I want us to bid for the state limb-fitting programme: a battery-powered, five-fingered prosthetic right hand, worked by muscle signals, for adults who have lost a hand below the elbow. Expect about 100 a year. The tender is scored mostly on price, then on whether district fitting centres can repair the hand themselves with small hand tools. So make it cheap for its kind, with nothing in it that only we can change.

Every finger and the thumb must move on its own and settle round whatever it meets. The thumb also has to swing from opposite the fingers to out of the way. Closing should take 2 seconds at most. Each fingertip carries 0.4 kg and presses with at least 5 N, and the hooked fingers carry a 6.5 kg shopping bag. If the power goes or the stop switch is pressed, the grip must stay, but the wearer has to be able to free it with the other hand. A 20 N knock on a fingertip, backwards or sideways, or on the thumb, mustn't break anything. Keep it under 450 g without the battery, within 240 mm from wrist face to fingertip, and within 100 mm wide with the thumb across the palm. It's for dry use.

It goes on our existing forearm, which ends in a 58 x 39 mm oval. From that stands a hollow spigot, 24 mm across and 9 mm long, with a flat 9.2 mm from its axis and a small cross notch in its side. A loose keyed plug inside it (2 x 5 poles, 2.54 mm pitch) brings 7.4 V at up to 6 A, the muscle signals and the stop line. We have our own mills, lathes, printers and electronics bench, and the usual suppliers for moulding, casting, sheet metal, springs, gears, heat treatment, plating, rubber and textiles.

# The design

**What the hand has to hold**

I start with the loads. The bag is 64 N, so 16 N on each of four fingers if they share it. At the far end of the longest base segment, 37.5 mm out, that is 600 N mm at the knuckle. With the arm and those segments level, the bag also rocks the wrist with about 64 N × 173 mm = 11.1 N m. Pressing with 5 N at the middle finger's pad, 76.5 mm from its knuckle, takes 383 N mm, and that also covers the 0.4 kg. A 20 N knock on the same finger is up to 1.65 N m, which has to go into stops and not into the drive.

**Six motors in a palm**

One motor with a differential would save five motors, about 56 g, but then no digit moves on its own. Each digit gets a motor, and the thumb's swing a sixth. Putting them in the fingers fails on length: a small 12 × 10 mm gearmotor with its encoder is 30 mm long before its 10 mm shaft, and my base segments are 30.5 to 37.5 mm from pin to pin, with a joint at each end. So the motors go in the palm. Five stand side by side in 65 mm, and the swing's motor lies across in front of the chassis.

Rigid links would bend a finger's three joints in a fixed ratio. One tendon along all three lets a joint that meets the object stop while the next goes on. If the 0.6 mm cord slid over nylon edges, 250° of bend at a friction of 0.15 would eat about half its pull. So it takes a full turn round a free pulley at every finger joint. The levers are 6.8 mm at the knuckle, 3.3 mm at the middle joint and 2.7 mm at the end joint, the same through the whole bend.

Torsion springs open the digit; a second tendon would need a second drum. Each hinge has a left-hand and a right-hand spring. A knuckle's pair gives 18 N mm open, so it starts at 18/6.8 = 2.6 N in the cord. The middle joint starts at 3.9 N and the end joint at 4.8 N. The finger therefore closes from the knuckle outward.

**Holding without power, and letting go by hand**

Spur gears alone would need current all through a grip, and brakes would add six more mechanisms. A one-start worm with a 4.4° lead locks itself. It passes on only about 40 % of the torque, which I accept. The motor gives 28 N mm for a squeeze: 28 × 22 × 0.4 / 2.7 = 91 N in the cord. The 5 N at the tip needs 383/6.8 = 56 N, or 65 N with 13 % lost on the way. A full closure winds in 19 mm of cord; at 1,000 rpm that takes 1.5 s.

A locked worm can't be prised open, and a knock on a bent finger would end in the cord or the teeth. So each bronze wheel sits between friction faces on its spool, pressed by two disc springs and set to 0.38 N m. It slips at 380/2.7 = 140 N. That is above the motor's 111 N at its current limit and above the bag's 600/6.8 = 88 N, and well below the 450 N at which the cord breaks. A straightened finger bent at the knuckle gives way at 13 to 16 N on its pad.

Each worm runs in its own two ball bearings and floats on the motor's flat, so the gearbox carries no side load. The worms are hardened 420 stainless, and the wheels phosphor bronze.

**A thumb that swings without being pulled round**

The thumb's tendon has to cross the swing axis. If it passed 5 mm to one side, 91 N would make 455 N mm, more than the 426 N mm that the swing motor gives. So an idler turns the cord level and aims it through an eye in the swing shaft, on the axis. The idler stands near the middle of the 90° swing, so the cord turns less than 47° to either side at the eye.

A second worm drives a bronze sector of a 38-tooth wheel. A 20 N knock on the side of the pad acts 63 mm from the axis, which is 20 × 63 / 11.4 = 110 N on the teeth. On a single tooth of module 0.6, 3 mm wide, that is about 110 / (0.6 × 3 × 0.38) = 160 MPa, which phosphor bronze takes if drawn hard, to yield near 400 MPa. The swing has no clutch: the wearer frees a grip by bending digits back, not by pushing the thumb aside.

**Where the pull ends**

At full squeeze the four finger tendons draw the gear case toward the knuckles with 365 N. Through the chassis screws that pull would tip the case. It bears instead on two noses under the shell's roof, the same roof that carries the finger blocks. The chassis and case have slotted holes, so the drive is pushed up to the noses before its screws are tightened.

At the wrist, a slit aluminium adapter is clamped round the spigot by an M4 bolt that also lies in the notch. With 2.5 kN in the bolt, I estimate that friction holds 20 N m against rocking; that is still to be tested.

**Making a hundred**

There are twenty different nylon pieces. Moulds for all of them won't pay back at 100 hands a year, so they are printed in PA12 powder. The process wants open shapes, and the hollow thumb tip has two holes to let its powder out. Printed bores aren't accurate enough for hinges, so they are reamed: 2.9 mm where a 3 mm pin is pressed in, 3.1 mm where a hub runs on it. Threads in the prints are brass inserts.

The chassis is laser-cut 2 mm aluminium. The thumb mount, motor flanges and adapter are milled, because they align gears and motors or carry the clamp. Pins, pulleys, spools and shafts are turned. Motors, bearings, disc springs, clips, connectors and screws are catalogue parts.

One board in the lower palm limits each motor to 1 A. Six stalled windings of 3.75 Ω then take 22.5 W, about 3 A of the pack's 6 A before converter losses. The stop line disables the 6 V converter. Six ribbon leads plug in through a window in the back, and no wire crosses a joint.

**Together and apart again**

Digits, spools and worms are built on the bench. The drive goes onto the chassis, and that into the shell from the palm side. The fingers follow, then wrist and board, then the tendons, threaded from the tip inward and hooked into their spools. The palm cover goes on last.

At a fitting centre, four screws take off the palm cover. Two more free a finger; once unhooked from its spool, the tendon leaves with it through a slit in the roof. With all tendons unhooked, the leads unplugged and seven screws out, the drive lifts out, and each finger or thumb motor drops out on one screw. The swing's motor comes off with the thumb's mount, on three screws and two more, and the board with the wrist band, on eight. With a clip off its end, the spools' shaft slides out, and the spools come out to the front.

Setting a clutch takes a torque gauge, and changing a hinge pin takes a press; a centre may have neither. So the bid gives each centre spare spools, with their clutches already set to 0.38 N m and locked, and a hand-screwed pin pusher. One spool fits all five digits. A knuckle pin sits in 8 mm of nylon, or 75 mm² of bore, which grips it with about 40 MPa. At a friction of 0.3 it moves at 40 × 0.3 × 75 = 900 N. An M6 screw gives that for 900 × 0.2 × 6 = 1,080 N mm, or 1.1 N m, and twice as much, for the knurl, is still easy with a hand key.

**Against the brief**

- Separate digits, thumb swing: met; six drives, 90° of swing, and one tendon lets each digit settle.
- Closing in 2 s: met at 1.5 s without load.
- 5 N and 0.4 kg at a fingertip: met on paper. The middle finger gives 7 N straight and about 6 N where its bent middle joint governs. The worm's efficiency is to be measured.
- 6.5 kg bag: met on paper in the fingers, if all four share it on their base segments; the clutch holds 950 N mm against 600. The wrist clamp is to be tested.
- Grip kept without power, freed by hand: met on paper by worm and clutch. The worm locks only while its friction stays above tan 4.4° × cos 20° = 0.07, so greased teeth under vibration are to be tested, and the clutch's friction over time.
- 20 N knock: to be tested. Backwards, the knuckle's two stops see 20 MPa of the 45 or so that PA12 takes, but the inserts that hold the finger block, and sideways knocks on fingers and thumb, still need a test.
- Mass: I budgeted 350 g, but my tally of the pieces comes near 400 g. Under 450 g, to be weighed.
- Size: met; about 217 mm long of 240, and 90 mm wide of 100.
- Forearm: met in size; the cuff is 58 × 39 mm, the adapter's seat 24 mm with its flat at 9.2 mm, and the plug 2 x 5 poles. The seat is drawn without play, so its tolerance has still to be set.
- Muscle signals: not shown; they reach the board by the wrist plug, but the software that turns them into grips has to be worked out.
- Repair with hand tools: met for tendons, whole fingers, motors and, with the spare spools, clutches. Still missed for a pressed hinge pin: the pusher moves it, but whether a nylon bore grips a second pin has to be tried; if it doesn't, the pin needs clips.
- Price: not costed; printing, motors and gears must be quoted before the bid.

The weak spots are my own trades, and stay open. A digit must find its zero again after its clutch slips. The palm cover is thin over the swing motor's encoder, about 1 mm, and must be built up there. In a full fist the little fingertip meets the palm cover before its joints reach their ends, so the cover needs a hollow. The wrist bolt has to come right out to free the hand, so a spare must go with each. Nothing is sealed, so it's for dry use only.

design.py (build123d, millimetres) builds the pieces and their assembly, and ends with product, the parts list, where each made piece names the folder of its shop programs. Its other words: bodies: what moves as one, the first standing still; joins: how the copies of a body hold; joints: a tree, each at 0 in the pose drawn; stops: copies that meet at the end of a range; couples: gears, screws, belts and cables; springs: their two ends; cables: drawn only; order: each copy with the way it comes from, and how far; show: about six seconds of the product at work; stands: false if it is held, hung or bolted down; mounted: what a wall, door or bench holds; yearly: how many are made in a year; spec: the ratings, loads, sizes and flows of such a product; drives: what moves each axis; tools: tool points with their payload. Part 1 of 3:

FILE: design.py
"""Five-fingered, tendon-driven prosthetic right hand: fifteen joints and six gearmotors."""
import math
from bisect import bisect
from collections import namedtuple
from functools import cache

from build123d import *


# ---- Hinges, alike on every digit. A segment lies along +z from its own joint, its palm side toward -y.
PIN_D, RUN_D, TIGHT_D = 3, 3.1, 2.9                     # pin; running and tight bore, both reamed to 0.03 over
KNUCKLE_PIN, JOINT_PIN = (18, 0.3, 3), (15.4, 0.3, 1.9)  # length, and the span of the knurl from the end that goes in last, so that it passes no running bore
PIN_CHAMFER = 0.3
TONGUE, SIDE_GAP, END_PLAY = 5.3, 0.4, 0.2              # half width of a hub or tongue; the gap beside it; what the thrust bosses leave of that
FORK = TONGUE + SIDE_GAP
LEAD_IN = 0.3                                           # chamfer at the mouth of a bore
HUB_R, TONGUE_R, SWEEP_R = 6.2, 5.4, 5.8                # knuckle hub; joint tongue; the room that it turns in
CORD_D, CORD_HOLE = 0.6, 1.8                            # braided polyethylene tendon, which breaks at 450 N; its tunnels
# The tendon lies round a free pulley at every joint, so it rubs on no edge, and its lever stays the same through the whole bend.
# Radii of rim and groove, and their widths; the smallest groove is 8 cords across
Pulley = namedtuple("Pulley", "rim groove width slot")
KNUCKLE_PULLEY, RIB_EDGES = Pulley(7.8, 6.4, 4.6, 2), (0.4, 0.8)  # its ribs are rounded, inside and outside
JOINT_PULLEY, END_PULLEY = Pulley(3.6, 3, 2.3, 1.6), Pulley(3, 2.4, 2.3, 1.6)  # sunk in the slots of tongue and tip
JOINT_ARM, END_ARM = JOINT_PULLEY.groove + CORD_D / 2, END_PULLEY.groove + CORD_D / 2
KNUCKLE_ARM = KNUCKLE_PULLEY.groove + CORD_D / 2 + 0.1  # two strands side by side ride a little up its round groove
TONGUE_SLOT, TONGUE_FLOOR, SLOT_END = 1.3, 2.5, -8.6    # half width of the tendon's slot in a tongue; its floor and its lower end, from the pin
PULLEY_PLAY, SHROUD = 0.2, 0.3                          # beside a pulley; round a pulley or a spool, too narrow for the tendon
# Return springs: wire, mean radius, turns, short and long leg, degrees of preload, radius of the arbor, depth of the pocket
# Every joint has a left- and a right-hand one. A knuckle's pair gives 18 N mm open, against the digit's own 6, and 43 shut; an outer joint's 13 and 27.
# So the knuckle leads (2.6 to 6.3 N in the tendon), the middle joint follows (3.9 to 8.2 N), and the end joint comes last (4.8 to 8.9 N).
# No wire is stressed beyond 1150 MPa, 55 % of its strength.
Spring = namedtuple("Spring", "wire radius turns short long preload arbor depth")
KNUCKLE_SPRING, JOINT_SPRING = Spring(0.6, 4.7, 5, 7.5, 13, 65, 3.9, 3), Spring(0.5, 4.1, 5, 6, 10, 85, 3.4, 3)
COIL_GAP, POCKET_PLAY, HUB_RELIEF = 0.02, 0.2, 0.5      # between turns; round a coil; in a hub's face, for the coil that stands out of the cheek
STOP_Z, HEEL_Z = 1, 0.5                                 # opening stops of the knuckle and of the outer joints
STOP_X = KNUCKLE_PULLEY.width / 2 + 0.6                 # a knuckle's stops stand beside its pulley
KNUCKLE_RANGE, MIDDLE_RANGE, END_RANGE = 90, 90, 70     # just beyond, each segment lands on the one before

# ---- Fingers: knuckle centre, splay, segment lengths, half gap of the block, its left and right side
# (at the foot, at the top, height of the cheek), and the radii of its left and right front edge
Finger = namedtuple("Finger", "at splay base middle fork left right edges")
FINGERS = {
    "index": Finger((25.4, -6, 135.3), 2.5, 34, 22, 6.1, (10.1, 10.1, 8), (10.7, 11.9, 6), (1.2, 5)),
    "middle": Finger((4.7, -6, 136.2), -1, 37.5, 24, FORK, (9.7, 9.8, 7.7), (9.5, 9.7, 7.7), (1.2, 1.2)),
    "ring": Finger((-16.1, -6, 133.9), -4.5, 35, 22, FORK, (10, 10.1, 6.6), (9.6, 10.9, 9), (1.2, 1.2)),
    "little": Finger((-36.9, -6, 130.6), -6.3, 30.5, 22, FORK, (9.7, 10.5, 6.2), (9.9, 10.7, 8.8), (4.5, 1.2)),
}
LEAN = 10                                               # the open fingers lean toward the palm side
BLOCK_FOOT, BLOCK_FLOOR, BLOCK_HALF = -11.5, -8.3, 9
KEY_HALF, KEY_AT, KEY_FACE = 6.4, (-1.2, -13.7), 2.8    # vee key under a block; y, z of its inserts, and their distance from its ridge
KEY_SLANT, KEY_SCREW_X, KEY_GRIP = 40, 3.6, 2.3         # its two screws slant toward the palm cover, so a whole finger comes off
NOTCH = (4.3, 1.8, 2)                                   # in the left cheek: y of its back, z of its floor, depth
PIN_BOSS = (2.8, 10.3)                                  # on the right cheek of the middle block: its radius, and x of its face
CORD_Y = -5.5                                           # tendon hole in the block's floor
FOOT_EDGE = 0.7                                         # radius of the front edge of a block's foot
LINER_D, LINER_BORE, LINER_TOP, LINER_LENGTH = 2, 1, -11.8, 5  # PTFE tube, shut in between block and roof
ROOF_SLIT = 0.9                                         # lets the tendon out of the roof, so a finger comes off with tendon and liner
BASE_HALF, BASE_DEEP, BASE_FLAT = 9.4, 8.6, 7.9         # oval of the base segment, and its flat
NECK_Z, SHOULDER_Z, BASE_END = 9.5, 12.7, 8.4           # BASE_END: from its end face to the next pin
HUB_BEAD = (0.7, -6.3, 7.2)                             # radius, y and z of the bead over each lug of a hub
PLATE_OUT, PLATE_TAIL, EAR_R = 7.7, 8, 5.7              # side plates of the middle segment
BRIDGE_FRONT, BRIDGE_IN, BRIDGE_Z = -7.5, -4.2, (4.7, 12)
BACK_GROOVE = (2.5, 0.5)                                # radius and depth of the groove along its back wall
# Lofted bodies, by rows: z, half width, front, back, fullness in front, fullness behind
TIP_ROWS = [(0.5, 6.6, -7.7, 7.2, 4, 3), (5, 6.7, -8.2, 6.4, 5, 3), (9, 6.7, -9.4, 5, 5, 3), (14, 6.55, -10, 2.6, 5, 3),
            (17.2, 6.1, -10, 0.5, 4.5, 3), (19.2, 5.4, -9.6, -1.2, 4, 3), (20.4, 4.5, -8.7, -2.8, 3.5, 3), (21, 3, -7.3, -4.4, 3, 3)]
PAD_LINE = [(-7, 5.4), (-8.3, 7), (-9.7, 10.5), (-11, 14)]
BEAK, ARCH_DEPTH = (-4.5, -6), -3.6
Anchor = namedtuple("Anchor", "wrap seat")              # degrees round the end pulley at which the tendon leaves it; from there to the ferrule's seat
TIP_ANCHOR, THUMB_ANCHOR = Anchor(16, 8.5), Anchor(80, 7.8)
FERRULE_D, FERRULE_LENGTH = 4, 3                        # it bears on the nylon with 14 MPa when the clutch slips

# ---- Thumb
SWING_AT, SWING_RANGE = (22, -23.5, 63.5), 90           # a point of the swing axis, level with the base joint; the shut thumb passes the palm cover
THUMB_OFFSET, THUMB_RISE, THUMB_BASE, THUMB_RANGE = 15, 20, 34, 60
THUMB_BASE_ROWS = [(-7, 9.2, -8, 8.6, 2.2, 2.2), (9, 9.5, -8.4, 8.8, 2.2, 2.2), (18, 10.5, -10, 9.8, 2.2, 2.2), (30, 10.9, -11, 10.6, 2.2, 2.2)]
THUMB_OUTLINE = [(12.8, -0.2), (11.6, 5.3), (9.1, 9.8), (6, 12), (1.7, 12.5), (-4, 11.3), (-8, 8), (-10.7, 4), (-11.6, -0.6),
                 (-11.2, -6.3), (-9.6, -10.4), (-4.9, -12.8), (0.2, -12.5), (6, -10.6), (9.8, -7.9), (12.1, -4.9)]
# z, and the share of the outline's width and height that is left there as it closes on the line of the nail
THUMB_TIP_ROWS = [(-9, 0.8, 0.9), (0, 0.92, 0.95), (10, 1, 1), (16, 0.98, 0.93), (21, 0.92, 0.74), (25, 0.82, 0.5), (28, 0.68, 0.26), (29.7, 0.48, 0.1), (30.2, 0.3, 0.02)]
NAIL_LINE = [(-12, -3.5), (-6.6, 1), (-2.6, 3.2), (2, 4.2), (8.5, 3.9), (13, 3)]
NAIL_SINK = (0, 0.2, -1.6)                              # the nail lies deepest at its free edge, and runs out at its root
THUMB_CHIN = (-5.8, -10.3)                              # y, in the tip, of the face that lands on the base and ends the end joint's stroke
THUMB_HOLLOW = [(14, 7.5, -8.5, 8, 2, 2), (18, 7.5, -7.5, 7.3, 2, 2), (22, 6.3, -4.3, 5.6, 2, 2), (24.5, 4, -1.5, 4, 2, 2)]
THUMB_CORD_Z = 62                                       # the tendon passes through the swing axis at this height, so its pull doesn't turn the swing
CARRIER_Z, CARRIER_CHEEK, CARRIER_SLIT = (-9, 2.3), FORK + 3.8, (38, 136)  # the slit's fan, in degrees from +x
THUMB_STOP = [(-6.6, -1.8), (-9.3, -2.3), (-8.7, -5), (-2.8, -8.6), (-2.8, -6.6), (-4.6, -5)]  # y, z of two noses on which the base joint ends its stroke
HORN_TOP, HORN_REACH = 5, 10.5                          # the two horns that end the swing on the mount's upper lug
GEAR_T = 3                                              # width of the swing's sector and of the five worm wheels
GEAR_Z = SWING_AT[2] + CARRIER_Z[0] - GEAR_T
SECTOR_SCREWS, SECTOR_SINK = [(-6.6, -1.4), (6.6, -1.4)], 2
SECTOR_DOWEL, DOWEL_LENGTH, DOWEL_SEAT = (-3, 5.6), 8, 2.97  # an ISO 2338 dowel carries the torque from the sector to the carrier; its seat in the bronze
SECTOR_SPAN, SECTOR_BORE = (-14.2, 109), 5.53           # degrees from +x, from gap to gap; the swing shaft centres it
MOUNT_Z, MOUNT_HIGH, MOUNT_T, MOUNT_X = 43.2, 25.3, 4, (-10.3, 11.3)  # the mount's own z starts at its lower edge
LUG_HALF, LUG_R, LUG_Z = 4.5, 4, ((5.2, 7.7), (22.8, 25.3))
HOUSING_Z, HOUSING_T = (3.6, 15.2), 10.7                # the swing worm's housing, across the mount
SECTOR_WAY = (7.9, 8, 1.6)                              # where the sector reaches into it: half width, floor and corners
MOUNT_SCREWS = [(-1.5, 2.1), (8.5, 2.3), (9, 21.8)]
BUSH_D, BUSH_BORE, BUSH_FLANGE, BUSH_TIGHT = 6, 4.1, (7.5, 0.5), 0.04  # the bore closes by as much when pressed in
BUSH_LENGTH, BUSH_LEAD = LUG_Z[0][1] - LUG_Z[0][0], 0.3
SWING_D, SWING_JOURNAL = 5.5, (4, 2.9)                  # the shaft is shut in by its shoulders between the bushes; diameter and length of its journals
SWING_SEAT = SWING_D - (PIN_D - TIGHT_D)                # in the carrier
SWING_SHAFT_Z, SWING_SHAFT = GEAR_Z - SWING_JOURNAL[1], GEAR_T + CARRIER_Z[1] - CARRIER_Z[0] + 2 * SWING_JOURNAL[1]
EYE_D, EYE_R, CORD_RISE = 1.2, 3, 34                    # the tendon's polished eye in that shaft, the radius of both its mouths, and the degrees at which it leaves

# ---- Palm
SEAM_Y, WALL, FIT = -4, 2.2, 0.2
CUFF_HALF, CUFF_DEEP, CUFF_FULL, CUFF_TOP = 29, 19.5, 2.25, 34
BAND_T = 6
GUSSET, GUSSET_WALL = ((27.7, -7.2), (24, -13.6)), 1.5   # the flanks flare behind a crease: its x and y, and a point of the flat before it
# Rear shell: z, left, right, back, fullness of the back
SHELL_ROWS = [(0, -29, 29, 19.5, 2.25), (15, -29, 29, 19.5, 2.25), (21, -29, 29, 19.5, 2.25), (25, -29.1, 29.2, 19.5, 2.3), (29, -30.4, 31.1, 19.5, 2.4),
              (34, -33.2, 34.1, 19.5, 2.6), (40, -36.5, 36.4, 19.5, 2.9), (48, -39.3, 38, 19.5, 3.3), (60, -41.4, 39, 19.5, 3.7), (75, -43.1, 39.1, 19.5, 4),
              (90, -44.2, 38.5, 19.5, 4), (104, -45.1, 37.6, 19, 4), (112, -45.7, 37, 17.3, 4), (120, -46.1, 36.3, 12.5, 3.6), (129, -46.2, 35.8, 5.5, 3)]
# Palm cover: z, left seam, left crease, right crease, right seam, then its height at even steps from crease to crease
COVER_ROWS = [
    (34, -32.4, -28.3, 30.4, 33.2, 15.5, 20, 21.8, 23.5, 25.3, 26.4, 26.8, 26.4, 23.4, 18, 11),
    (40, -35.9, -29.8, 32.5, 35.8, 17, 20.7, 22.2, 24, 26.3, 28.2, 29.2, 28.8, 25.8, 20.3, 12.5),
    (48, -38.7, -30.7, 33.2, 37.3, 17, 19, 19.5, 21.5, 24.5, 27.3, 29.2, 28.8, 25, 18.5, 10),
    (58, -40.6, -33.3, 33, 38, 15, 16.2, 15.8, 17.8, 21.8, 25.5, 28.5, 28.5, 24, 17, 9.3),
    (68, -41.7, -35.8, 33, 38, 13.7, 14.2, 13.8, 14.4, 16.8, 20.2, 23.7, 25, 22, 16, 9.3),
    (78, -42.5, -39, 33, 37.9, 12.3, 13.2, 12.7, 12.6, 13.3, 15.2, 17.9, 19.5, 18.3, 15, 9.8),
    (88, -43.2, -40.2, 33, 37.5, 11.8, 12.8, 12.4, 12.3, 12.4, 12.8, 13.7, 14.8, 15, 13.8, 10.8),
    (96, -43.7, -40.7, 33, 37, 11.6, 12.6, 12.3, 12.2, 12.3, 12.4, 12.6, 12.9, 13.1, 12.6, 10.8),
    (104, -44.2, -40.8, 33, 36.5, 11.6, 12.5, 12.2, 12.2, 12.3, 12.4, 12.4, 12.4, 12.4, 12.2, 10.8),
    (126, -45.5, -41.2, 32.6, 34.8, 11.6, 12.5, 12.2, 12.2, 12.3, 12.4, 12.4, 12.4, 12.4, 12.2, 10.8)]
# The hollow round the ball of the thumb: x, z of its line, its depth, and its half width along z
HOLLOW = [(-42, 20, 0, 18), (-30, 47, 0.3, 18), (-20, 65, 1.9, 15), (-10.4, 77.3, 2.6, 11), (3.4, 89.5, 2.6, 8.5), (17, 99.6, 2.4, 8), (26, 107, 1.9, 8), (34, 114, 0.6, 8)]
FLAT_Y = -13                                            # the pads below the fingers are trimmed flush with the blocks
# x, z of the edge of that flat, and how fast the pads rise through it
FLAT_EDGE = [(-42, 114.3, 0.1), (-37, 116.6, 0.08), (-29.5, 116.1, 0.08), (-23.5, 119.2, 0.08), (-14, 118.6, 0.07), (-4, 118.7, 0.07),
             (1.5, 114.6, 0.1), (8, 110.2, 0.17), (15, 113.9, 0.2), (20.7, 118.8, 0.18), (28, 120.4, 0.17), (34, 117.5, 0.16)]
SEAT_EDGES = (50, 14.6, -5.2, -25.45, -60)              # x of the steps between the four seats, index first
ROOF_T, ROOF_FRONT, ROOF_LEDGE = 6, -7.3, 0.7           # under a block
WINDOW_LOW, WINDOW_HIGH = (9.2, 34.4, 41.8), (11.3, 32.1, 88)  # left, right, and lower or upper end
WINDOW_STEP, WINDOW_CHAMFER, WINDOW_WALL, RECESS_FLOOR = 69.4, 2.1, 1.4, -7.4
WINDOW_ARCH = (12.5, 31.5, 72)                          # lets the cover pass over the thumb
# Cover screws: x, z, and y of the face on which cover and shell meet
COVER_SCREWS = [(-39.2, 85.3, SEAM_Y), (32, 86.3, SEAM_Y), (-29.5, 38.4, SEAM_Y), (13.6, 37.4, -12)]
COVER_BORE, COVER_WEB, BOSS_D = 5.3, 2.5, 6.2
DECK_X = 9                                              # the cuff is decked over to the right of this
OPENING = (26.3, 16.8, 20.8)                            # mouth of the cuff: its oval, and its half width
EAR_X, EAR_HALF, EAR_SCREW = 23, 3.3, (26, 3.9)         # ears of the cuff in the band; x, z of the cross screws
EAR_SEAT = 4.9                                          # their inserts are set to stand proud, up to the band
# The hand is pushed, without turning, onto the hollow spigot of its maker's forearm. The flat sets the angle, and the slit adapter is clamped round it:
# with 2.5 kN in the bolt, friction alone holds 20 N m against rocking. The bolt also lies in a notch of the spigot, and must come right out to free the hand
SPIGOT_D, SPIGOT_FLAT, SPIGOT_CORNER, SPIGOT_LEAD = 24, 9.2, 3.5, 0.5
ADAPTER_T, ADAPTER_BOSS, ADAPTER_LOBE, ADAPTER_WALL = 3, (28.6, 9), 3.9, 2.1  # the wall behind the flat
ADAPTER_SCREWS, ADAPTER_POST = [(-14.6, -11.3), (18.8, -8.6), (-5.5, 13.5), (5.5, 13.5)], 3.6  # the second stands beside the clamp's lug
CLAMP_LUG, CLAMP_SLIT = (17, -11, 9.5), (0.5, 3)        # x of the lug's side, y of its front and of its back; y of the slit's faces
CLAMP_AT, CLAMP_D, CLAMP_LENGTH = (13.3, 5.2), 4, 20    # x, z of the ISO 4762 bolt, which goes in from the back
CLAMP_HOLE, CLAMP_WAY, CLAMP_THREAD = 4.3, 7.4, -6      # for its shank and for its head; y where the thread starts, clear of the seat
CAP_T, PLUG_FUNNEL = 1, 0.7                             # the band's cap over the spigot, and the funnel in it that finds the forearm's plug
BAND_TOP = ADAPTER_BOSS[1] + FIT + CAP_T

# ---- Drive module. Each motor turns a worm that locks itself, so a grip and the thumb's swing hold without current, and neither
# the tendon's pull nor a knock reaches the motor's gearbox.
CHASSIS_Y, SHEET_T = -3, 2
CHASSIS_BACK = CHASSIS_Y + SHEET_T
MOTOR_BOX, MOTOR_HOLES, SHAFT_D, SHAFT_FLAT, SHAFT_LENGTH = (12, 10, 9), 9, 3, 1, 10  # N20 gearmotor face: two M1.6 holes 9 apart
MOTOR_BOSS, MOTOR_SCREW_HOLE, MOTOR_SINK = 4, 1.8, 3.7  # its boss; the holes of its ISO 7046 screws
MOTOR_Y, MOTOR_Z = 7.8, 91.5                            # the encoders stay clear of chassis, idler and shell under the tendons' full pull
MOTOR_X = {"index": 22.8, "middle": 10, "thumb": -4.2, "ring": -17.2, "little": -30}
DRUM_SIDE = {"index": 1, "middle": -1, "ring": 1, "little": -1, "thumb": 1}  # puts each finger's drum under its liner
ENCODER_PLUG, ENCODER_BACK = (0, -6.8, -30), ("middle", "thumb", "ring")  # where a lead leaves its motor; the motors that have it toward the back
ENCODER_Z = -26.2                                       # back of the encoder's board, from the motor's face
MOTOR_GAP, RELIEF_R = 0.5, 2                            # from the swing motor and its flange to the palm cover; corners of the relief for its encoder's board
# Each motor sits by its boss in a flange of its own, whose spigot enters the bore of its worm's bearings. So it stands within 0.03 of that worm's axis, and comes off alone
FLANGE_T, FLANGE_HALF, FLANGE_SPIGOT = 2.5, (6.3, 5), (2.4, 1.3, 0.02)  # half its width and depth; the spigot's half width between the screws, its height and its play
FLANGE_EAR, SWING_EARS, EAR_WALL = (4.8, 5.6), [(side * 7.7, -3.4) for side in (-1, 1)], 1.8  # places of the screws that hold a flange, and the radius round them
FLANGE_GRIP, SWING_THREAD = 2.7, 4.5                    # under the head of that screw in the gear case; its thread in the thumb mount
FLANGE_RELIEF = 0.3                                     # the swing flange bears on a bearing's outer ring only
Worm = namedtuple("Worm", "module pitch_d length teeth")  # one start, right hand; the teeth of its wheel
DIGIT_WORM, SWING_WORM = Worm(0.5, 6.5, 15, 22), Worm(0.6, 7.4, 18, 38)  # lead angles of 4.4 and 4.6 degrees
WORM_TURNS, BACKLASH = 8, 0.04                          # its groove runs out at both ends
HOB_SIZE = 1.1                                          # a wheel's hob is so much larger than its worm, which keeps the load off the teeth's ends
THROAT_R, ADDENDA = 2.5, (0.7, 1.2)                     # a wheel's rim is hollowed round its worm; its teeth's height in that throat and at both faces, in modules
BEARING, BEARING_RING = (5, 9, 2.5), (6, 7.6)           # MR95 ball bearing; the shoulders that bear on its inner and on its outer ring
JOURNAL_D, WORM_CHAMFER = BEARING[0] + 0.01, 0.2        # ground; the bearings have the wide play MC5 for that grip
WORM_PLAY, WORM_GRIP, WORM_RELIEF = 0.1, 5, 3.3         # the worm floats on the motor's flat over this length, and is bored wider beyond
CASE_Z, CASE_LEDGE = MOTOR_Z + FLANGE_T, 1.5            # the lower bearings stand on a ledge, which takes the worms' thrust
CASE_X, CASE_FRONT, CASE_WALL = (-38.6, 31.4), -5.5, 1.2
WORM_Z = CASE_Z + CASE_LEDGE
PLATE_Z, PLATE_T, PLATE_FRONT = WORM_Z + DIGIT_WORM.length + WORM_PLAY, 0.8, 0.6  # thrust plate over the upper bearings
CASE_TOP = PLATE_Z + PLATE_T
SPOOL_Y, SPOOL_Z = MOTOR_Y - (DIGIT_WORM.pitch_d + DIGIT_WORM.module * DIGIT_WORM.teeth) / 2, WORM_Z + DIGIT_WORM.length / 2
CLIP_GROOVE, CLIP_END, CLIP_SIZE = (2.3, 0.7), 0.9, (6, 0.6)  # the spools' shaft slides in, and has a DIN 6799 clip at each end
CLIP_PLAY = 0.3                                         # from each groove to the printed case
SPOOL_SHAFT = CASE_X[1] - CASE_X[0] + 2 * (CLIP_PLAY + CLIP_GROOVE[1] + CLIP_END)
SLEEVE_R, DRUM_R, SPOOL_R, SPOOL_BORE = 2.5, 2.4, 4.5, 3.03
SPOOL_STEPS = (-4.6, GEAR_T / 2, 2.3, 4.5, 5.1)         # along a spool, from the middle of its wheel: sleeve, friction flange, drum, slotted flange, end
# The tendon's knot hooks into that slot from the front, round a fully rounded edge, behind dead turns that leave it less than half of the pull
ANCHOR_SLOT, ANCHOR_FLOOR, KNOT_ROOM, DEAD_TURNS = 1, DRUM_R + 0.1, 1.4, 1.5
# Slip clutch: the wheel is loose on the spool, and two nested disc springs press it with 385 N between the friction flange and a keyed washer.
# The nut is set to 0.38 N m and locked: 140 N in the tendon, a quarter more than the motor gives. Any digit can be prised open without current, and gives way to a knock
WHEEL_BORE, CLUTCH_WASHER, SLEEVE_FLATS = 5.03, (10, 0.5), (4.2, -1.2)  # diameter and thickness; across the flats, and where they end
DISC_SPRING, DISC_CONE = (10, 5.2, 0.4), 0.1            # DIN 2093 B10; its cone is 0.3 high when free
CLUTCH_NUT, CLUTCH_PITCH = (7, 1.6), 0.5                # panel nut M5 x 0.5
WASHER_AT = -GEAR_T / 2 - CLUTCH_WASHER[1]
NUT_AT = WASHER_AT - 2 * DISC_SPRING[2] - DISC_CONE
CORD_R = DRUM_R + CORD_D / 2
CORD_AT = SPOOL_STEPS[3] - (DEAD_TURNS + 0.5) * CORD_D  # where the tendon leaves the drum of an open digit
PLATE_SCREWS = [((MOTOR_X["thumb"] + MOTOR_X[name]) / 2, MOTOR_Y - 3.2) for name in ("ring", "middle")]
RIB_X, RIB_Z = (-23.6, -3, 8.4, 16.4), CASE_TOP + 0.4   # ribs under the roof of the shell; they stand clear of the case
NOSE_X, NOSE_HALF, NOSE_Y = RIB_X[::3], 2.5, -8.5       # the case bears only on the noses of the outer two, in line with the tendons, so their pull doesn't tip it
LUG_SCREWS, LUG_ROOT = [(x, RIB_Z + 2.7) for x in RIB_X[1:3]], 5  # two lugs of the case are screwed to the inner two; half their width at the root
CASE_SCREWS = [(x, CASE_Z - 2.4) for x in NOSE_X]       # and two tabs to the chassis, on whose edge it stands
FOOT_SCREWS, FOOT_POST = [(-39.3, 92.6), (32.5, 93.6)], 2.8  # a foot at each end of the case is screwed to a post on the shell's flank
FOOT_HALF, FOOT_Z, FOOT_ROOT = 2.4, (-3.2, 4.5), 5.5    # from its screw: its sides, its lower and upper edge, and where it runs into the case
CORD_DROP = (MOTOR_X["thumb"] + CORD_AT, SPOOL_Y + CORD_R)  # the thumb's tendon runs down behind the chassis, to an idler that aims it at the swing axis
DROP_D, IDLER_TOP = 2, (CORD_DROP[0], CORD_DROP[1] - 1.1)  # the hole that it runs down; where it meets the idler
IDLER, IDLER_PIN = Pulley(4, 3, 2.8, 1.3), 8            # its ISO 2338 dowel
IDLER_R, IDLER_TURN = IDLER.groove + CORD_D / 2, math.degrees(math.atan2(SWING_AT[0] - IDLER_TOP[0], IDLER_TOP[1] - SWING_AT[1]))
IDLER_WINDOW, IDLER_FRONT, IDLER_BACK = (-4.6, 7.4, 60, 71.5), -7, 2.2  # x and z of its block's window in the chassis; y of that block's faces
IDLER_SCREWS = [(-7.9, 65.5), (10.7, 65.5)]
CHASSIS_EDGE = [(-29, CASE_Z, 2), (-33, 60, 5), (-32, 44, 2), (-25.5, 43, 2), (-24, 41, 2), (23.3, 41, 1.5), (23.3, 34.6, 2),
                (31, 34.6, 2), (31, 40, 2), (34.3, 45, 2), (35.2, 78, 3), (28, 81, 2), (22, CASE_Z, 2)]
CHASSIS_WINDOWS = [(-24.3, -13.5, 45.5, 60.5), (-25, -13.5, 65, 87), (-8, 9, 76, 88), (15, 24, 72, 82), (-8, 14, 46, 55)]  # the first for the swing motor's encoder; the others lighten it
CHASSIS_SCREWS = [(-28, 48), (27.3, 38), (32, 74)]
MODULE_SCREWS = CHASSIS_SCREWS + LUG_SCREWS + FOOT_SCREWS
CHASSIS_SLOT = (2.9, 0.5)                               # width, and setting each way: the case is pushed up to the noses, then the screws are tightened
SWING_WORM_AT = (SWING_AT[0] - SWING_WORM.length / 2, SWING_AT[1] + (SWING_WORM.pitch_d + SWING_WORM.module * SWING_WORM.teeth) / 2, GEAR_Z + GEAR_T / 2)

# ---- Back cover, over the window through which the leads are plugged into the board
HATCH, HATCH_WINDOW = (-22, 22, 21, 53, 6), (-19.5, 19.5, 28.5, 45.5, 2)  # x, z and the radius of the corners
HATCH_LEDGE, HATCH_BACKING, HATCH_PLAY = 2, 1.6, 0.15
HATCH_SCREWS = [(x, z) for x in (-11, 11) for z in (24.8, 49.2)]
HATCH_SINK, HATCH_SEAT = 0.55, 2.6                      # depths of a screw's head and of its insert
HATCH_HOLE, HATCH_BOSS = 2.6, 5.2                       # ISO 273 coarse, for M2; the boss round it, loose in the shell's recess

# ---- Control board. Its parts face the back of the hand, so its own x is the hand's -x.
BOARD, BOARD_AT = (41, 48, 1.6), (0, 1.6, BAND_TOP)
BOARD_HOLES, BOARD_CORNER, BOARD_GUIDES = [(-13.2, 3), (13.2, 3)], 1, (12, 30)
# Keyed 2 x 5 box header of 2.54 pitch, right angle, on the underside. It has no latch: the forearm's plug floats in the end of the spigot, and mates and parts with it
WRIST_SOCKET, WRIST_CAVITY, WRIST_KEY = (20.3, 8.9, 8.9), (17.8, 6.4, 6.4), (4, 1)
LEAD_SOCKETS = {"index": (-14.5, 30), "middle": (-7.25, 23), "ring": (7.25, 23), "little": (14.5, 30), "thumb": (0, 30)}  # in the same order across the hand as their motors
SWING_SOCKET, LEAD_POLES = (16.3, 22.8), 6
SOCKET_HIGH, PLUG_HIGH = 4.3, 6.1                       # JST SH, top entry
LEAD_D, LEAD_PITCH, LEAD_BEND = 0.8, 1, 2.5             # the leads are ribbons of 28 AWG cores
LEAD_BOW, SWING_LEAD = (5.9, 53.5, 49.5), (-23, 8, 38)  # y and z's of a bow of slack that lets a plug lift out; where the swing motor's lead has passed the board
WRIST_PLUG, CORE_PITCH, CORE_D = 7.7, 2.54, 1.3         # how far the forearm's plug stands out of the wrist socket; its ten 22 AWG wires

SUB, CUT = Mode.SUBTRACT, Mode.INTERSECT
FAR = 60


# ---- Sketches and features that many pieces share
def outline(*corners):
    """A sketch through corners (u, v); a third number rounds that corner."""
    face = Face(Wire.make_polygon([(c[0], c[1], 0) for c in corners]))
    for u, v, radius in (c for c in corners if len(c) > 2):
        face = face.fillet_2d(radius, [face.vertices().sort_by_distance((u, v, 0))[0]])
    return face


def oblong(u0, u1, v0, v1, radius=0):
    return outline(*[(u, v, radius) if radius else (u, v) for u, v in ((u0, v0), (u1, v0), (u1, v1), (u0, v1))])


def disc(radius, u=0, v=0):
    return Pos(u, v) * Face(Wire.make_circle(radius))


def oval(half, deep, v=0):
    return Pos(0, v) * Face(Wire([Edge.make_ellipse(half, deep)]))


def curved(line, *corners):
    """A sketch bounded by a smooth line through points, and closed by straight edges through corners."""
    return Face(Wire([Edge.make_spline([Vector(*p) for p in line]), *Wire.make_polygon([line[-1], *corners, line[0]], close=False).edges()]))


def across(sketch, x0, x1, mode=Mode.ADD, at=Location()):
    """Extrudes a side view (y, z) from x0 to x1."""
    return extrude(at * (Plane.YZ.offset(x0) * sketch), x1 - x0, dir=Plane(at).x_dir, mode=mode)


def through(sketch, y0, y1, mode=Mode.ADD, at=Location()):
    """Extrudes a front view (x, z) from y0 to y1."""
    return extrude(at * (Plane.XZ.offset(-y0) * sketch), y1 - y0, dir=Plane(at).y_dir, mode=mode)


def upright(sketch, z0, z1, mode=Mode.ADD, at=Location()):
    """Extrudes a plan (x, y) from z0 to z1."""
    return extrude(at * (Plane.XY.offset(z0) * sketch), z1 - z0, dir=Plane(at).z_dir, mode=mode)


def bore(start, end, d):
    way = Vector(end) - Vector(start)
    extrude(Plane(start, z_dir=way) * disc(d / 2), way.length, dir=way.normalized(), mode=SUB)


def turned(*corners, mode=Mode.ADD, at=Location()):
    """Revolves a section (radius, z) about z."""
    revolve(at * (Plane.XZ * outline(*corners)), Axis(at.position, Plane(at).z_dir), mode=mode)


def countersink_d(d):
    """The mouth that sinks the head of an ISO 10642 screw just below the face."""
    return round(2.24 * d + 0.2, 1)


def countersink(at, d, depth):
    """A hole for an ISO 10642 screw of size d, down from the face at `at`."""
    head = countersink_d(d) / 2
    turned((0, 1), (head, 1), (head, 0), (0.55 * d, 0.55 * d - head), (0.55 * d, -depth), (0, -depth), mode=SUB, at=at)


def lead_in(at, d, over=0.01):
    """Chamfers the mouth of a bore in the face at `at`; `over` runs it on through a slanted face."""
    turned((0, -d / 2 - LEAD_IN), (d / 2 + LEAD_IN, 0), (d / 2 + LEAD_IN, over), (0, over), mode=SUB, at=at)


def pin_hole(d, walls, at=Location(), over=0.01):
    """A bore along x through walls (left face, right face), with a lead-in at each."""
    across(disc(d / 2), -FAR, FAR, SUB, at)
    for wall in walls:
        for x, out in zip(wall, (-1, 1)):
            lead_in(at * Pos(x, 0, 0) * Rot(0, 90 * out, 0), d, over)


def both_sides(inner, outer):
    return [(-outer, -inner), (inner, outer)]


def smooth(rows, at):
    """The row of a table at `at`, on smooth curves through its columns."""
    k = min(max(bisect([r[0] for r in rows], at) - 1, 0), len(rows) - 2)
    before, a, b, after = rows[max(k - 1, 0)], rows[k], rows[k + 1], rows[min(k + 2, len(rows) - 1)]
    h = b[0] - a[0]
    t = (at - a[0]) / h
    return [(1 + 2 * t) * (1 - t) ** 2 * a[i] + t * (1 - t) ** 2 * h * (b[i] - before[i]) / (b[0] - before[0])
            + t * t * (3 - 2 * t) * b[i] + t * t * (t - 1) * h * (after[i] - a[i]) / (after[0] - a[0]) for i in range(1, len(a))]


def ease(t):
    t = min(max(t, 0), 1)
    return t * t * (3 - 2 * t)


def steps(first, last, count):
    return [first + (last - first) * k / (count - 1) for k in range(count)]


def polar(radius, degrees):
    return radius * math.cos(math.radians(degrees)), radius * math.sin(math.radians(degrees))


def round_of(degrees, fullness):
    """A point of the unit superellipse: fullness 2 is a circle, 4 nearly a square."""
    c, s = math.cos(math.radians(degrees)), math.sin(math.radians(degrees))
    r = (abs(c) ** fullness + abs(s) ** fullness) ** (-1 / fullness)
    return r * c, r * s


def ring(points, z):
    return Face(Wire([Edge.make_spline([Vector(x, y, z) for x, y in points], periodic=True, parameters=list(range(len(points) + 1)))]))


def sections(rows, count):
    """Sections for a loft, evenly spaced between the rows of a table."""
    out = []
    for k in steps(0, len(rows) - 1, count):
        z, half, front, back, n_front, n_back = smooth([(i, *row) for i, row in enumerate(rows)], k)
        unit = [round_of(a, n_back if a % 360 < 180 else n_front) for a in range(90, 450, 15)]
        out.append(ring([(half * u, (front + back) / 2 + (back - front) / 2 * v) for u, v in unit], z))
    return out


def pocket_r(spring):
    return leg_seat(spring) + POCKET_PLAY


def leg_seat(spring):
    """Both legs bear on faces this far behind the pin."""
    return spring.radius + spring.wire / 2


def coil_length(spring):
    return spring.turns * (spring.wire + COIL_GAP)


def thrust_boss(radius, start, face, out, proud, at=Location()):
    """A round boss from x = start that stands proud of a side face, with a lead-in for the mating face."""
    across(disc(radius), *sorted((start, face)), at=at)
    turned((0, 0), (radius, 0), (radius - min(proud, LEAD_IN), proud), (0, proud), at=at * Pos(face, 0, 0) * Rot(0, 90 * out, 0))


def spring_pocket(spring, face, inward, proud, flip=1, sweep=None, at=Location()):
    """Pocket and the slot of the short leg, sunk from the side face at x = face; `sweep` frees the long leg. The arbor's end takes the joint's thrust."""
    floor, seat = face + inward * spring.depth, leg_seat(spring)
    across(disc(pocket_r(spring)), *sorted((face - inward, floor)), SUB, at)
    across(oblong(seat - 1, seat, 0, -flip * (spring.short + 0.5)), *sorted((face - 1.5 * inward, floor)), SUB, at)
    if sweep:
        across(sweep, *sorted((face, face + inward * (spring.wire + 0.3))), SUB, at)
    thrust_boss(spring.arbor, floor, face, -inward, proud, at)


def leg_hole(spring, x, z0):
    bore((x, leg_seat(spring) - 0.65, z0), (x, leg_seat(spring) - 0.65, spring.long + 0.7), 1.3)


def on_pulley(arm, wrap, x=0):
    """The tendon's place and heading, so many degrees round a pin from the palm side."""
    return Vector(x, *polar(arm, 180 - wrap)), Vector(0, *polar(1, 90 - wrap))


def span_tilt(first, second, length):
    """The wrap at which a straight tendon touches the pulleys at both ends of a segment."""
    return math.degrees(math.asin((first - second) / length))


def base_tunnel(length, arm):
    """It runs straight from the knuckle's pulley to the next, clear of the tendon."""
    tilt = span_tilt(KNUCKLE_ARM, arm, length)
    bore(on_pulley(KNUCKLE_ARM, tilt)[0], on_pulley(arm, tilt)[0] + (0, 0, length), CORD_HOLE)


def anchor(sizes):
    """The tendon's tunnel in a tip, straight off the end pulley, and counterbored from the nail side for its ferrule."""
    start, way = on_pulley(END_ARM, sizes.wrap)
    bore(start, start + way * sizes.seat, CORD_HOLE)
    bore(start + way * sizes.seat, start + way * 25, FERRULE_D + 2 * FIT)


def knuckle_inside(fork, left, right, at=Location()):
    """What a block and the thumb's carrier share: the opening stops, the springs' pockets and the pin's seat."""
    front, back, proud = HUB_R + 0.4, BLOCK_HALF - 0.2, SIDE_GAP + HUB_RELIEF - END_PLAY
    for side in (-1, 1):
        across(outline((front, STOP_Z), (front, -4.6), (back - 1, -4.6), (back, -3), (back, STOP_Z)), *sorted((side * STOP_X, side * (fork + 1))), at=at)
        spring_pocket(KNUCKLE_SPRING, side * fork, side, proud, at=at)
    pin_hole(TIGHT_D, [(-left, proud - fork), (fork - proud, right)], at, 0.5)


def tongue_root():
    """Its front sweeps out into the rim of the segment; a bent middle segment lands there."""
    with BuildPart() as part:
        across(outline((-4.3, 0), (-4.3, -7.3, 6), (-7, -11.3), (6.8, -11.3), (7.2, HEEL_Z), (0, HEEL_Z)), -TONGUE, TONGUE)
        fillet([e for face in part.faces().filter_by(Axis.X) for e in face.edges() if e.center().Y < -4], 1.2)
    return part.part


def base_ends(length, hub, root, rim=None):
    """Gives the body of a base segment its forked hub and its tongue."""
    end, at_tongue = length - BASE_END, Pos(0, 0, length)
    across(curved([(-12, end - 6.2), (-BASE_FLAT, end - 3), (-3, end - 0.9), (3.5, end + 0.6), (12, end + 3.4)], (12, FAR), (-12, FAR)), -FAR, FAR, SUB)
    if rim:
        fillet(rim.faces().sort_by(Axis.Z)[-1].edges(), 0.7)
    for side in (-1, 1):
        through(outline((side * hub, -10), (side * hub, NECK_Z + 0.3, 1), (side * 12, SHOULDER_Z + 2.2), (side * 15, SHOULDER_Z + 2.2), (side * 15, -10)), -15, 15, SUB)
    across(outline((-15, -10), (-15, 8), (-BASE_FLAT + 0.6, 8), (-4, 4), (0, STOP_Z), (15, STOP_Z), (15, -10)), -FAR, FAR, SUB)
    across(disc(HUB_R), -hub, hub)
    across(outline((4, STOP_Z), (BLOCK_HALF - 0.15, STOP_Z), (BLOCK_HALF - 0.15, 3.5), (6.5, 8), (4, 8)), -hub, hub)  # heel for the opening stops
    if rim:
        across(disc(*HUB_BEAD), 0.3 - hub, hub - 0.3)
    slot, room = KNUCKLE_PULLEY.width / 2 + PULLEY_PLAY + 0.1, pocket_r(KNUCKLE_SPRING)
    through(outline((-slot, -10), (slot, -10), (slot, KNUCKLE_PULLEY.rim + SHROUD, 0.8), (-slot, KNUCKLE_PULLEY.rim + SHROUD, 0.8)), -15, 15, SUB)
    for side in (-1, 1):
        across(disc(room) + oblong(-room, room, -10, 0), *sorted((side * (hub - HUB_RELIEF), side * hub)), SUB)
        leg_hole(KNUCKLE_SPRING, side * (hub + 0.1), 0)
    pin_hole(RUN_D, both_sides(slot, hub - HUB_RELIEF))
    # Tongue, with the heel that stops the next segment and the pockets of two springs
    add(at_tongue * root)
    across(disc(TONGUE_R), -TONGUE, TONGUE, at=at_tongue)
    back, low = pocket_r(JOINT_SPRING) + 0.1, JOINT_SPRING.radius - 0.6
    for side in (-1, 1):
        spring_pocket(JOINT_SPRING, side * TONGUE, -side, SIDE_GAP - END_PLAY, sweep=outline((back, 0.8), (back, 9), (-9, 9), (-9, low), (0, low), (0, 0.8)), at=at_tongue)


# ---- Where the digits stand
def finger_frame(name):
    return Pos(*FINGERS[name].at) * Rot(0, FINGERS[name].splay, 0) * Rot(LEAN, 0, 0)


THUMB_IN_CARRIER = Pos(0, -THUMB_OFFSET, 0) * Rot(90 - THUMB_RISE, 0, 0) * Rot(0, 0, 180)
KNUCKLE = {**{n: finger_frame(n) for n in FINGERS}, "thumb": Pos(*SWING_AT) * THUMB_IN_CARRIER}
SECOND = {n: KNUCKLE[n] * Pos(0, 0, FINGERS[n].base if n in FINGERS else THUMB_BASE) for n in KNUCKLE}
THIRD = {n: SECOND[n] * Pos(0, 0, f.middle) for n, f in FINGERS.items()}
MOUNT_AT, SWING_WORM_PLACE = Pos(SWING_AT[0], CHASSIS_Y, MOUNT_Z), Plane(SWING_WORM_AT, x_dir=(0, 0, 1), z_dir=(1, 0, 0)).location
SWING_MOTOR = SWING_WORM_PLACE * Pos(0, 0, -FLANGE_SPIGOT[1] - FLANGE_T)
FORKS = {n: FINGERS[n].fork if n in FINGERS else FORK for n in KNUCKLE}


# ---- Fingers
KEY_SCREWS = [Pos(side * KEY_SCREW_X, *KEY_AT) * Rot(180 - KEY_SLANT, 0, 0) for side in (-1, 1)]


def key_section(play=0, top=BLOCK_FOOT):
    """Its front face is square to the screws; drawn onto that face, the block comes down on its seat too."""
    y, z = (a + b for a, b in zip(KEY_AT, polar(KEY_FACE + play, -KEY_SLANT)))
    slope = math.tan(math.radians(KEY_SLANT))
    return outline((y - (top - z) / slope, top), (y, z), (y + (top - z) * slope, top))


def block(name):
    f = FINGERS[name]
    (left0, left1, left_top), (right0, right1, right_top) = f.left, f.right
    with BuildPart() as part:
        through(outline((-left0, BLOCK_FOOT, 1), (right0, BLOCK_FOOT, 1), (right1, right_top + 0.2, 3), (f.fork, right_top + 0.2, 0.8), (f.fork, BLOCK_FLOOR, 0.6),
                        (-f.fork, BLOCK_FLOOR, 0.6), (-f.fork, left_top + 0.2, 0.8), (-left1, left_top + 0.2, 3)), -BLOCK_HALF, BLOCK_HALF)
        for side, top, edge, wide in ((-1, left_top, f.edges[0], f.left), (1, right_top, f.edges[1], f.right)):
            # Each cheek slopes back from the ledge at the foot, and is rounded over the pin
            across(outline((-10, -10.3), (-BLOCK_HALF, -10.3), (-8.5, -9.6), (-7.4, top, 6.8), (BLOCK_HALF + 0.1, top, 5.8), (BLOCK_HALF + 0.1, -9), (12, -9), (12, 12), (-10, 12)),
                   *sorted((0, side * 15)), SUB)
            # Its outer front edge is rounded all the way up
            slant = Pos(side * wide[0], -BLOCK_HALF, BLOCK_FOOT) * Rot(-3, side * math.degrees(math.atan2(wide[1] - wide[0], top - BLOCK_FOOT)), 0)
            upright(outline((side * 0.1, -0.1, edge), (side * 0.1, edge + 1), (side * 2, edge + 1), (side * 2, -2), (-side * (edge + 1), -2), (-side * (edge + 1), -0.1)), -2, 25, SUB, slant)
        left, right = (foot + (top - foot) * BLOCK_FOOT / (BLOCK_FOOT - high) - 0.1 for foot, top, high in (f.left, f.right))
        if name == "middle":
            radius, right = PIN_BOSS
            thrust_boss(radius, right0 - 0.2, right - LEAD_IN, 1, LEAD_IN)
        knuckle_inside(f.fork, left, right)
        back, low, deep = NOTCH
        for side in (-1, 1) if name == "little" else (-1,):
            across(oblong(-12, back, low, 12) - disc(KNUCKLE_SPRING.arbor + 0.1), *sorted((side * f.fork, side * (f.fork + deep))), SUB)
        across(key_section(), -KEY_HALF, KEY_HALF)
        for at in KEY_SCREWS:
            upright(disc(1.5), -4.4, 0, SUB, at)
        across(outline((-BLOCK_HALF, BLOCK_FOOT, FOOT_EDGE), (-BLOCK_HALF, BLOCK_FOOT + 1), (-10, BLOCK_FOOT + 1), (-10, BLOCK_FOOT - 1), (1 - BLOCK_HALF, BLOCK_FOOT - 1),
                       (1 - BLOCK_HALF, BLOCK_FOOT)), -15, 15, SUB)
        # Flared tendon hole
        turned((0, BLOCK_FOOT), (0.7, BLOCK_FOOT), (0.9, BLOCK_FLOOR - 0.9), (1.8, BLOCK_FLOOR), (0, BLOCK_FLOOR), mode=SUB, at=Pos(0, CORD_Y))
    return part.part

def base_segment(name):
    f = FINGERS[name]
    at_tongue, root = Pos(0, 0, f.base), tongue_root()
    with BuildPart() as part:
        with BuildSketch(Plane.XY.offset(-HUB_R)):
            with Locations((0, 0.1)):
                Ellipse(BASE_HALF, BASE_DEEP)
            add(oblong(-FAR, FAR, -FAR, -BASE_FLAT), mode=SUB)
        extrude(amount=f.base + HUB_R)
        base_ends(f.base, f.fork - SIDE_GAP, root, part)
        # The tendon leaves its tunnel in the tongue's slot, where the pulley goes in from the palm side
        room = JOINT_PULLEY.rim + SHROUD
        across(outline((-9, SLOT_END), (-TONGUE_FLOOR, SLOT_END), (-TONGUE_FLOOR, -room, 0.8), (0, -room), (0, 8), (-9, 8)) + disc(room), -TONGUE_SLOT, TONGUE_SLOT, SUB, at_tongue)
        across(outline((-8, 2.3), (-4.3, 2.3), (-2.5, 4.3), (0, 4.9), (0, 8), (-8, 8)), -2.1, 2.1, SUB, at_tongue)
        base_tunnel(f.base, JOINT_ARM)
        pin_hole(RUN_D, [(END_PLAY - FORK, FORK - END_PLAY)], at_tongue)
    return part.part


def middle_segment(length):
    back = [(HEEL_Z, 7.2, -4.5, 7.6, 2.4, 3), (1.8, 8.7, -4.8, 8, 2.3, 3), (4.5, 9.4, -5, 8.3, 2.2, 3), (9, 9.3, -5, 8.4, 2.2, 3),
            (length - 8, 8.8, -4.8, 8.25, 2.2, 3), (length - 3.5, 8.1, -4.5, 7.95, 2.2, 3.2), (length + HEEL_Z, 7.3, -4, 7.6, 2.2, 3.5)]
    with BuildPart() as part:
        for side in (-1, 1):
            across(outline((-5.4, -PLATE_TAIL, 5), (5.4, -PLATE_TAIL, 5), (5.5, length + EAR_R, 5.4), (-5, length + EAR_R, 5)), *sorted((side * FORK, side * PLATE_OUT)))
        fillet([e for face in part.faces().filter_by(Axis.X) if abs(face.center().X) > FORK + 1 for e in face.edges()], 0.8)
        loft(sections(back, 7))
        # The room between the plates: its back wall takes the long legs of four springs, and is the stop of both joints
        seat = leg_seat(JOINT_SPRING)
        across(outline((-9, -1), (SWEEP_R, -1), (SWEEP_R, 4), (seat, 6), (seat, length - 7.4), (5.1, length - 6.4), (FORK, length - 3), (FORK, length + 1), (-9, length + 1)), -FORK, FORK, SUB)
        radius, deep = BACK_GROOVE
        upright(disc(radius, 0, seat + deep - radius), 4, length - 3, SUB)
        # Bridge, which guards the tendon
        edge = PLATE_OUT - 0.4
        upright(curved([(-FORK - 0.2, -2.6), (0, BRIDGE_IN), (FORK + 0.2, -2.6)], (edge, -2.6), (edge, -5.4), (6.3, -6.6), (4.6, BRIDGE_FRONT), (-4.6, BRIDGE_FRONT), (-6.3, -6.6), (-edge, -5.4), (-edge, -2.6)),
                BRIDGE_Z[0], BRIDGE_Z[1] + 2)
        across(outline((-9, BRIDGE_Z[1] - 0.6), (-5.3, BRIDGE_Z[1] + 0.9), (-5.3, BRIDGE_Z[1] + 3), (-9, BRIDGE_Z[1] + 3)), -FAR, FAR, SUB)
        through(disc(8, 0, BRIDGE_Z[1] + 8.5) & oblong(-FORK, FORK, 0, BRIDGE_Z[1] + 3), -9, 0, SUB)
        across(disc(SWEEP_R - 0.05), -FORK, FORK, SUB)
        for z in (0, length):
            pin_hole(TIGHT_D, [(-PLATE_OUT, PLATE_OUT)], Pos(0, 0, z), 0.5)
    return part.part


def make_index_block(): return block("index")
def make_middle_block(): return block("middle")
def make_ring_block(): return block("ring")
def make_little_block(): return block("little")
def make_index_base(): return base_segment("index")
def make_middle_base(): return base_segment("middle")
def make_ring_base(): return base_segment("ring")
def make_little_base(): return base_segment("little")
def make_middle_segment(): return middle_segment(FINGERS["index"].middle)
def make_long_middle_segment(): return middle_segment(FINGERS["middle"].middle)


def make_fingertip():
    with BuildPart() as part:
        loft(sections(TIP_ROWS, 15))
        # Flattened pad, and the band below it
        across(curved(PAD_LINE, (-15, PAD_LINE[-1][1]), (-15, -1), (-5.5, -1), (-5.5, 1.2), (-6.8, 1.8), (-7, 2.6)), -FAR, FAR, SUB)
        # Shoulders, which land on the side plates at the end of the bend
        for side in (-1, 1):
            span = sorted((side * TONGUE, side * 9))
            across(outline((-10, -1), (-10, 1.8), (-4.3, 3.9), (0, 1), (9, 1), (9, -1)), *span, SUB)
            across(disc(EAR_R + 0.45), *span, SUB)
        across(disc(TONGUE_R - 0.1), -TONGUE, TONGUE)
        across(outline((-5.9, 1.6), BEAK, (-1.5, -5), (0, 1.6)), -TONGUE, TONGUE)
        for side in (-1, 1):
            upright(outline((side * 3.6, -6), (side * 5.5, -4.6), (side * 5.5, -6)), 0, 7.5, SUB, Pos(0, 0.3, 0) * Rot(10.5, 0, 0) * Pos(0, 0, -6.3))
        # Tendon slot with its arched mouth; the pulley goes in from below, and the slot's roof clears the tendon of a fully bent joint
        through(outline((-TONGUE_SLOT, -8), (TONGUE_SLOT, -8), (TONGUE_SLOT, 0.9), (0, 1.9, 1), (-TONGUE_SLOT, 0.9)), -9, ARCH_DEPTH, SUB)
        room = END_PULLEY.rim + SHROUD
        top, way = on_pulley(room, END_RANGE)
        across(outline(*[(p.Y, p.Z) for p in (top, top - way * 9)], (-9, -8), (room, -8), (room, 0)) + disc(room), -TONGUE_SLOT, TONGUE_SLOT, SUB)
        anchor(TIP_ANCHOR)
        back = pocket_r(JOINT_SPRING) + 0.1
        for side in (-1, 1):
            spring_pocket(JOINT_SPRING, side * TONGUE, -side, SIDE_GAP - END_PLAY, -1, outline((back, 0), (back, -9), (-9, -9), (-9, -7.2), (1, -3.4)))
        pin_hole(RUN_D, [(END_PLAY - FORK, FORK - END_PLAY)])
    return part.part


def pulley(sizes):
    rim, groove, width, slot = sizes
    with BuildPart() as part:
        with BuildSketch(Plane.XZ):
            add(oblong(RUN_D / 2, rim, -width / 2, width / 2))
            add(oblong(groove, rim, -slot / 2, slot / 2), mode=SUB)
        revolve(axis=Axis.Z)
        lead_in(Pos(0, 0, width / 2), RUN_D)
    return part.part


def make_joint_pulley(): return pulley(JOINT_PULLEY)
def make_end_pulley(): return pulley(END_PULLEY)
def make_idler(): return pulley(IDLER)


def make_knuckle_pulley():
    (rim, groove, width, slot), (inner, outer) = KNUCKLE_PULLEY, RIB_EDGES
    with BuildPart() as part:
        with BuildSketch(Plane.XZ):
            add(outline((RUN_D / 2, -width / 2), (rim, -width / 2, outer), (rim, -slot / 2, inner), (groove, -slot / 2), (groove, slot / 2), (rim, slot / 2, inner),
                        (rim, width / 2, outer), (RUN_D / 2, width / 2)))
            add(oblong(groove, groove + slot / 2, -slot / 2, slot / 2) - disc(slot / 2, groove + slot / 2))
        revolve(axis=Axis.Z)
        lead_in(Pos(0, 0, width / 2), RUN_D)
    return part.part


def pin(length, d=PIN_D, end=PIN_CHAMFER):
    with BuildPart() as part:
        Cylinder(d / 2, length, align=(Align.CENTER, Align.CENTER, Align.MIN))
        chamfer(part.edges().filter_by(GeomType.CIRCLE), end)
    return part.part


# Each is knurled near its upper end, which bites into the nylon; like a thread, the knurl isn't drawn
def make_knuckle_pin(): return pin(KNUCKLE_PIN[0])
def make_joint_pin(): return pin(JOINT_PIN[0])


def torsion_spring(spring, hand=1):
    """Coiled about x, from the short leg at x = 0 to the long one, toward -x for the left hand; closing the joint winds it tighter."""
    pitch = spring.wire + COIL_GAP
    with BuildPart() as part:
        coil = Plane((0, 0, 0), x_dir=(0, 1, 0), z_dir=(hand, 0, 0)) * Edge.make_helix(pitch, pitch, spring.radius, lefthand=hand < 0)
        wire = Plane(coil @ 0, z_dir=coil % 0) * disc(spring.wire / 2)
        turn = sweep(wire, coil, is_frenet=True, mode=Mode.PRIVATE)
        with Locations(*[(hand * k * pitch, 0, 0) for k in range(spring.turns)]):
            add(turn)
        extrude(wire, spring.short, dir=(0, 0, -1))
        extrude(Pos(hand * coil_length(spring), 0, 0) * wire, spring.long, dir=(0, 0, 1))
    return part.part


def make_return_spring(): return torsion_spring(JOINT_SPRING)
def make_left_hand_return_spring(): return torsion_spring(JOINT_SPRING, -1)
def make_knuckle_spring(): return torsion_spring(KNUCKLE_SPRING)
def make_left_hand_knuckle_spring(): return torsion_spring(KNUCKLE_SPRING, -1)


# ---- Thumb
def make_thumb_carrier():
    low, high = CARRIER_Z
    cord, cheek = THUMB_CORD_Z - SWING_AT[2], CARRIER_CHEEK
    with BuildPart() as part:
        upright(outline((-cheek, -6.8), (cheek, -6.8), (cheek, 1.5, 2), (3.5, 6.5, 6), (-LUG_HALF - 0.5, HORN_REACH), (-cheek, 3.9)), low, high)
        # Horns: the rear one meets the lug when the thumb is opposed, the front one when it has swung aside
        flank = LUG_HALF + 0.02
        upright(outline((-flank, 2), (-flank, HORN_REACH), (3.2 - cheek, HORN_REACH, 1), (-cheek, HORN_REACH - 3.5, 2), (-cheek, 2)), low, HORN_TOP)
        upright(oblong(FORK, cheek, 1 - HORN_REACH, -flank), high - 1, HORN_TOP)
        for side in (-1, 1):
            across(outline((-7.6, 7.6, 7.4), (BLOCK_HALF, 7.6, 6), (BLOCK_HALF, -3.4), (4.5, -10.3), (-3, -10.3), (-7.6, -2.5, 4)), *sorted((side * FORK, side * cheek)), at=THUMB_IN_CARRIER)
            across(outline(*THUMB_STOP), *sorted((side * STOP_X, side * (FORK + 1.5))), at=THUMB_IN_CARRIER)
        knuckle_inside(FORK, cheek, cheek, THUMB_IN_CARRIER)
        # The tendon comes to the shaft's eye through a slit as wide as the swing, and rises from there straight to the pulley
        first, last = CARRIER_SLIT
        upright(outline(polar(1.2, first - 90), polar(20, first - 3), (0, 20), polar(20, last + 3), polar(1.2, last + 90)), cord - 0.8, cord + 0.8, SUB)
        across(outline((0, cord - 0.8), (0, cord + 0.8), (-8, cord + 5.6), (-8, cord - 0.8)), -CORD_HOLE / 2, CORD_HOLE / 2, SUB)
        upright(disc(SWING_SEAT / 2), -FAR, FAR, SUB)
        lead_in(Pos(0, 0, high), SWING_SEAT)
        upright(disc(TIGHT_D / 2, *SECTOR_DOWEL), low, low + DOWEL_LENGTH - GEAR_T + FIT, SUB)
        lead_in(Pos(*SECTOR_DOWEL, low) * Rot(180, 0, 0), TIGHT_D)
        for x, y in SECTOR_SCREWS:
            upright(disc(1.25, x, y), low, high, SUB)
            upright(disc(2.1, x, y), high - SECTOR_SINK, HORN_TOP, SUB)
    return part.part


def make_thumb_base():
    at_tongue, root, room = Pos(0, 0, THUMB_BASE), tongue_root(), END_PULLEY.rim + SHROUD
    upper, lower = ((Rot(END_RANGE, 0, 0) * Pos(0, y, BRIDGE_Z[0])).position for y in THUMB_CHIN)
    with BuildPart() as part:
        loft(sections(THUMB_BASE_ROWS, 7))
        base_ends(THUMB_BASE, TONGUE, root)
        # Chin, on which the bent tip lands
        across(outline((upper.Y, upper.Z), (lower.Y, lower.Z), (lower.Y, -13), (-3, -13), (-3, -4.6), (-4.6, -2.4)), -TONGUE, TONGUE, at=at_tongue)
        # The pulley goes into the tongue's slot from the end
        across(disc(room) + outline((-room, 0), (room, 0), (room, 1.5), (9, 1.5), (9, 9), (-room, 9)), -TONGUE_SLOT, TONGUE_SLOT, SUB, at_tongue)
        base_tunnel(THUMB_BASE, END_ARM)
        pin_hole(RUN_D, [(END_PLAY - FORK, FORK - END_PLAY)], at_tongue)
    return part.part


@cache
def thumb_flesh():
    nail = lambda x: smooth(NAIL_LINE, x)[0]
    faces = []
    for k in steps(0, len(THUMB_TIP_ROWS) - 1, 17):
        z, wide, high = smooth([(i, *row) for i, row in enumerate(THUMB_TIP_ROWS)], k)
        pull = ease(z / 15)
        faces.append(ring([(x * wide, (y - pull * nail(x)) * high + pull * nail(x * wide)) for x, y in THUMB_OUTLINE], z))
    with BuildPart() as part:
        loft(faces)
    return part.part


def thumb_nail():
    with BuildPart() as part:
        upright(curved([(-11, -2.6), *[(x, y + 0.9) for x, y in NAIL_LINE[1:4]], (10, 4.7)], (10, 14), (-7, 14), (-11, 4)), 12, 32)
        add(Pos(*NAIL_SINK) * thumb_flesh(), mode=SUB)
    return part.part


def make_thumb_tip():
    with BuildPart() as part:
        add(thumb_flesh())
        add(thumb_nail(), mode=SUB)
        # Flats on both sides, and the bevel along its upper edge
        through(outline((13.6, 9), (7.4, 31), (16, 31), (16, 9)), -15, 15, SUB, Rot(0, 0, 16))
        through(outline((-12.3, 9), (-7.4, 31), (-16, 31), (-16, 9)), -15, 15, SUB)
        upright(outline((-3.7, -14), (-13, -5.1), (-13, -14)), -10, 31, SUB)
        # Cheeks, cut back on the pad side to let it bend
        across(outline((-5.4, -PLATE_TAIL, 5), (5.4, -PLATE_TAIL, 5), (7.6, -0.8, 2), (15, 2), (15, 35), (-15, 35), (-15, 10), (-5.4, -1, 2)), -FAR, FAR, CUT)
        across(outline((-15, -10), (15, -10), (15, HEEL_Z), (SWEEP_R, HEEL_Z), (SWEEP_R, SWEEP_R, 5), (-3.4, SWEEP_R), (-5.5, BRIDGE_Z[0]), (-15, BRIDGE_Z[0])), -FORK, FORK, SUB)
        anchor(THUMB_ANCHOR)
        for side in (-1, 1):
            leg_hole(JOINT_SPRING, side * (TONGUE - 0.3), 3)
        pin_hole(TIGHT_D, both_sides(FORK, KNUCKLE_PIN[0] / 2 + 1), over=3)
        # Hollow end, with two holes that let its powder out
        loft(sections(THUMB_HOLLOW, 4), mode=SUB)
        for side in (-1, 1):
            upright(disc(2.1, side * 3.7, -1.8), SWEEP_R - 1, THUMB_HOLLOW[0][0] + 1, SUB)
    return part.part


def mount_plate():
    left, right = MOUNT_X
    return outline((left, 0), (right, 0, 2.5), (right, MOUNT_HIGH, 2.5), (left, MOUNT_HIGH))
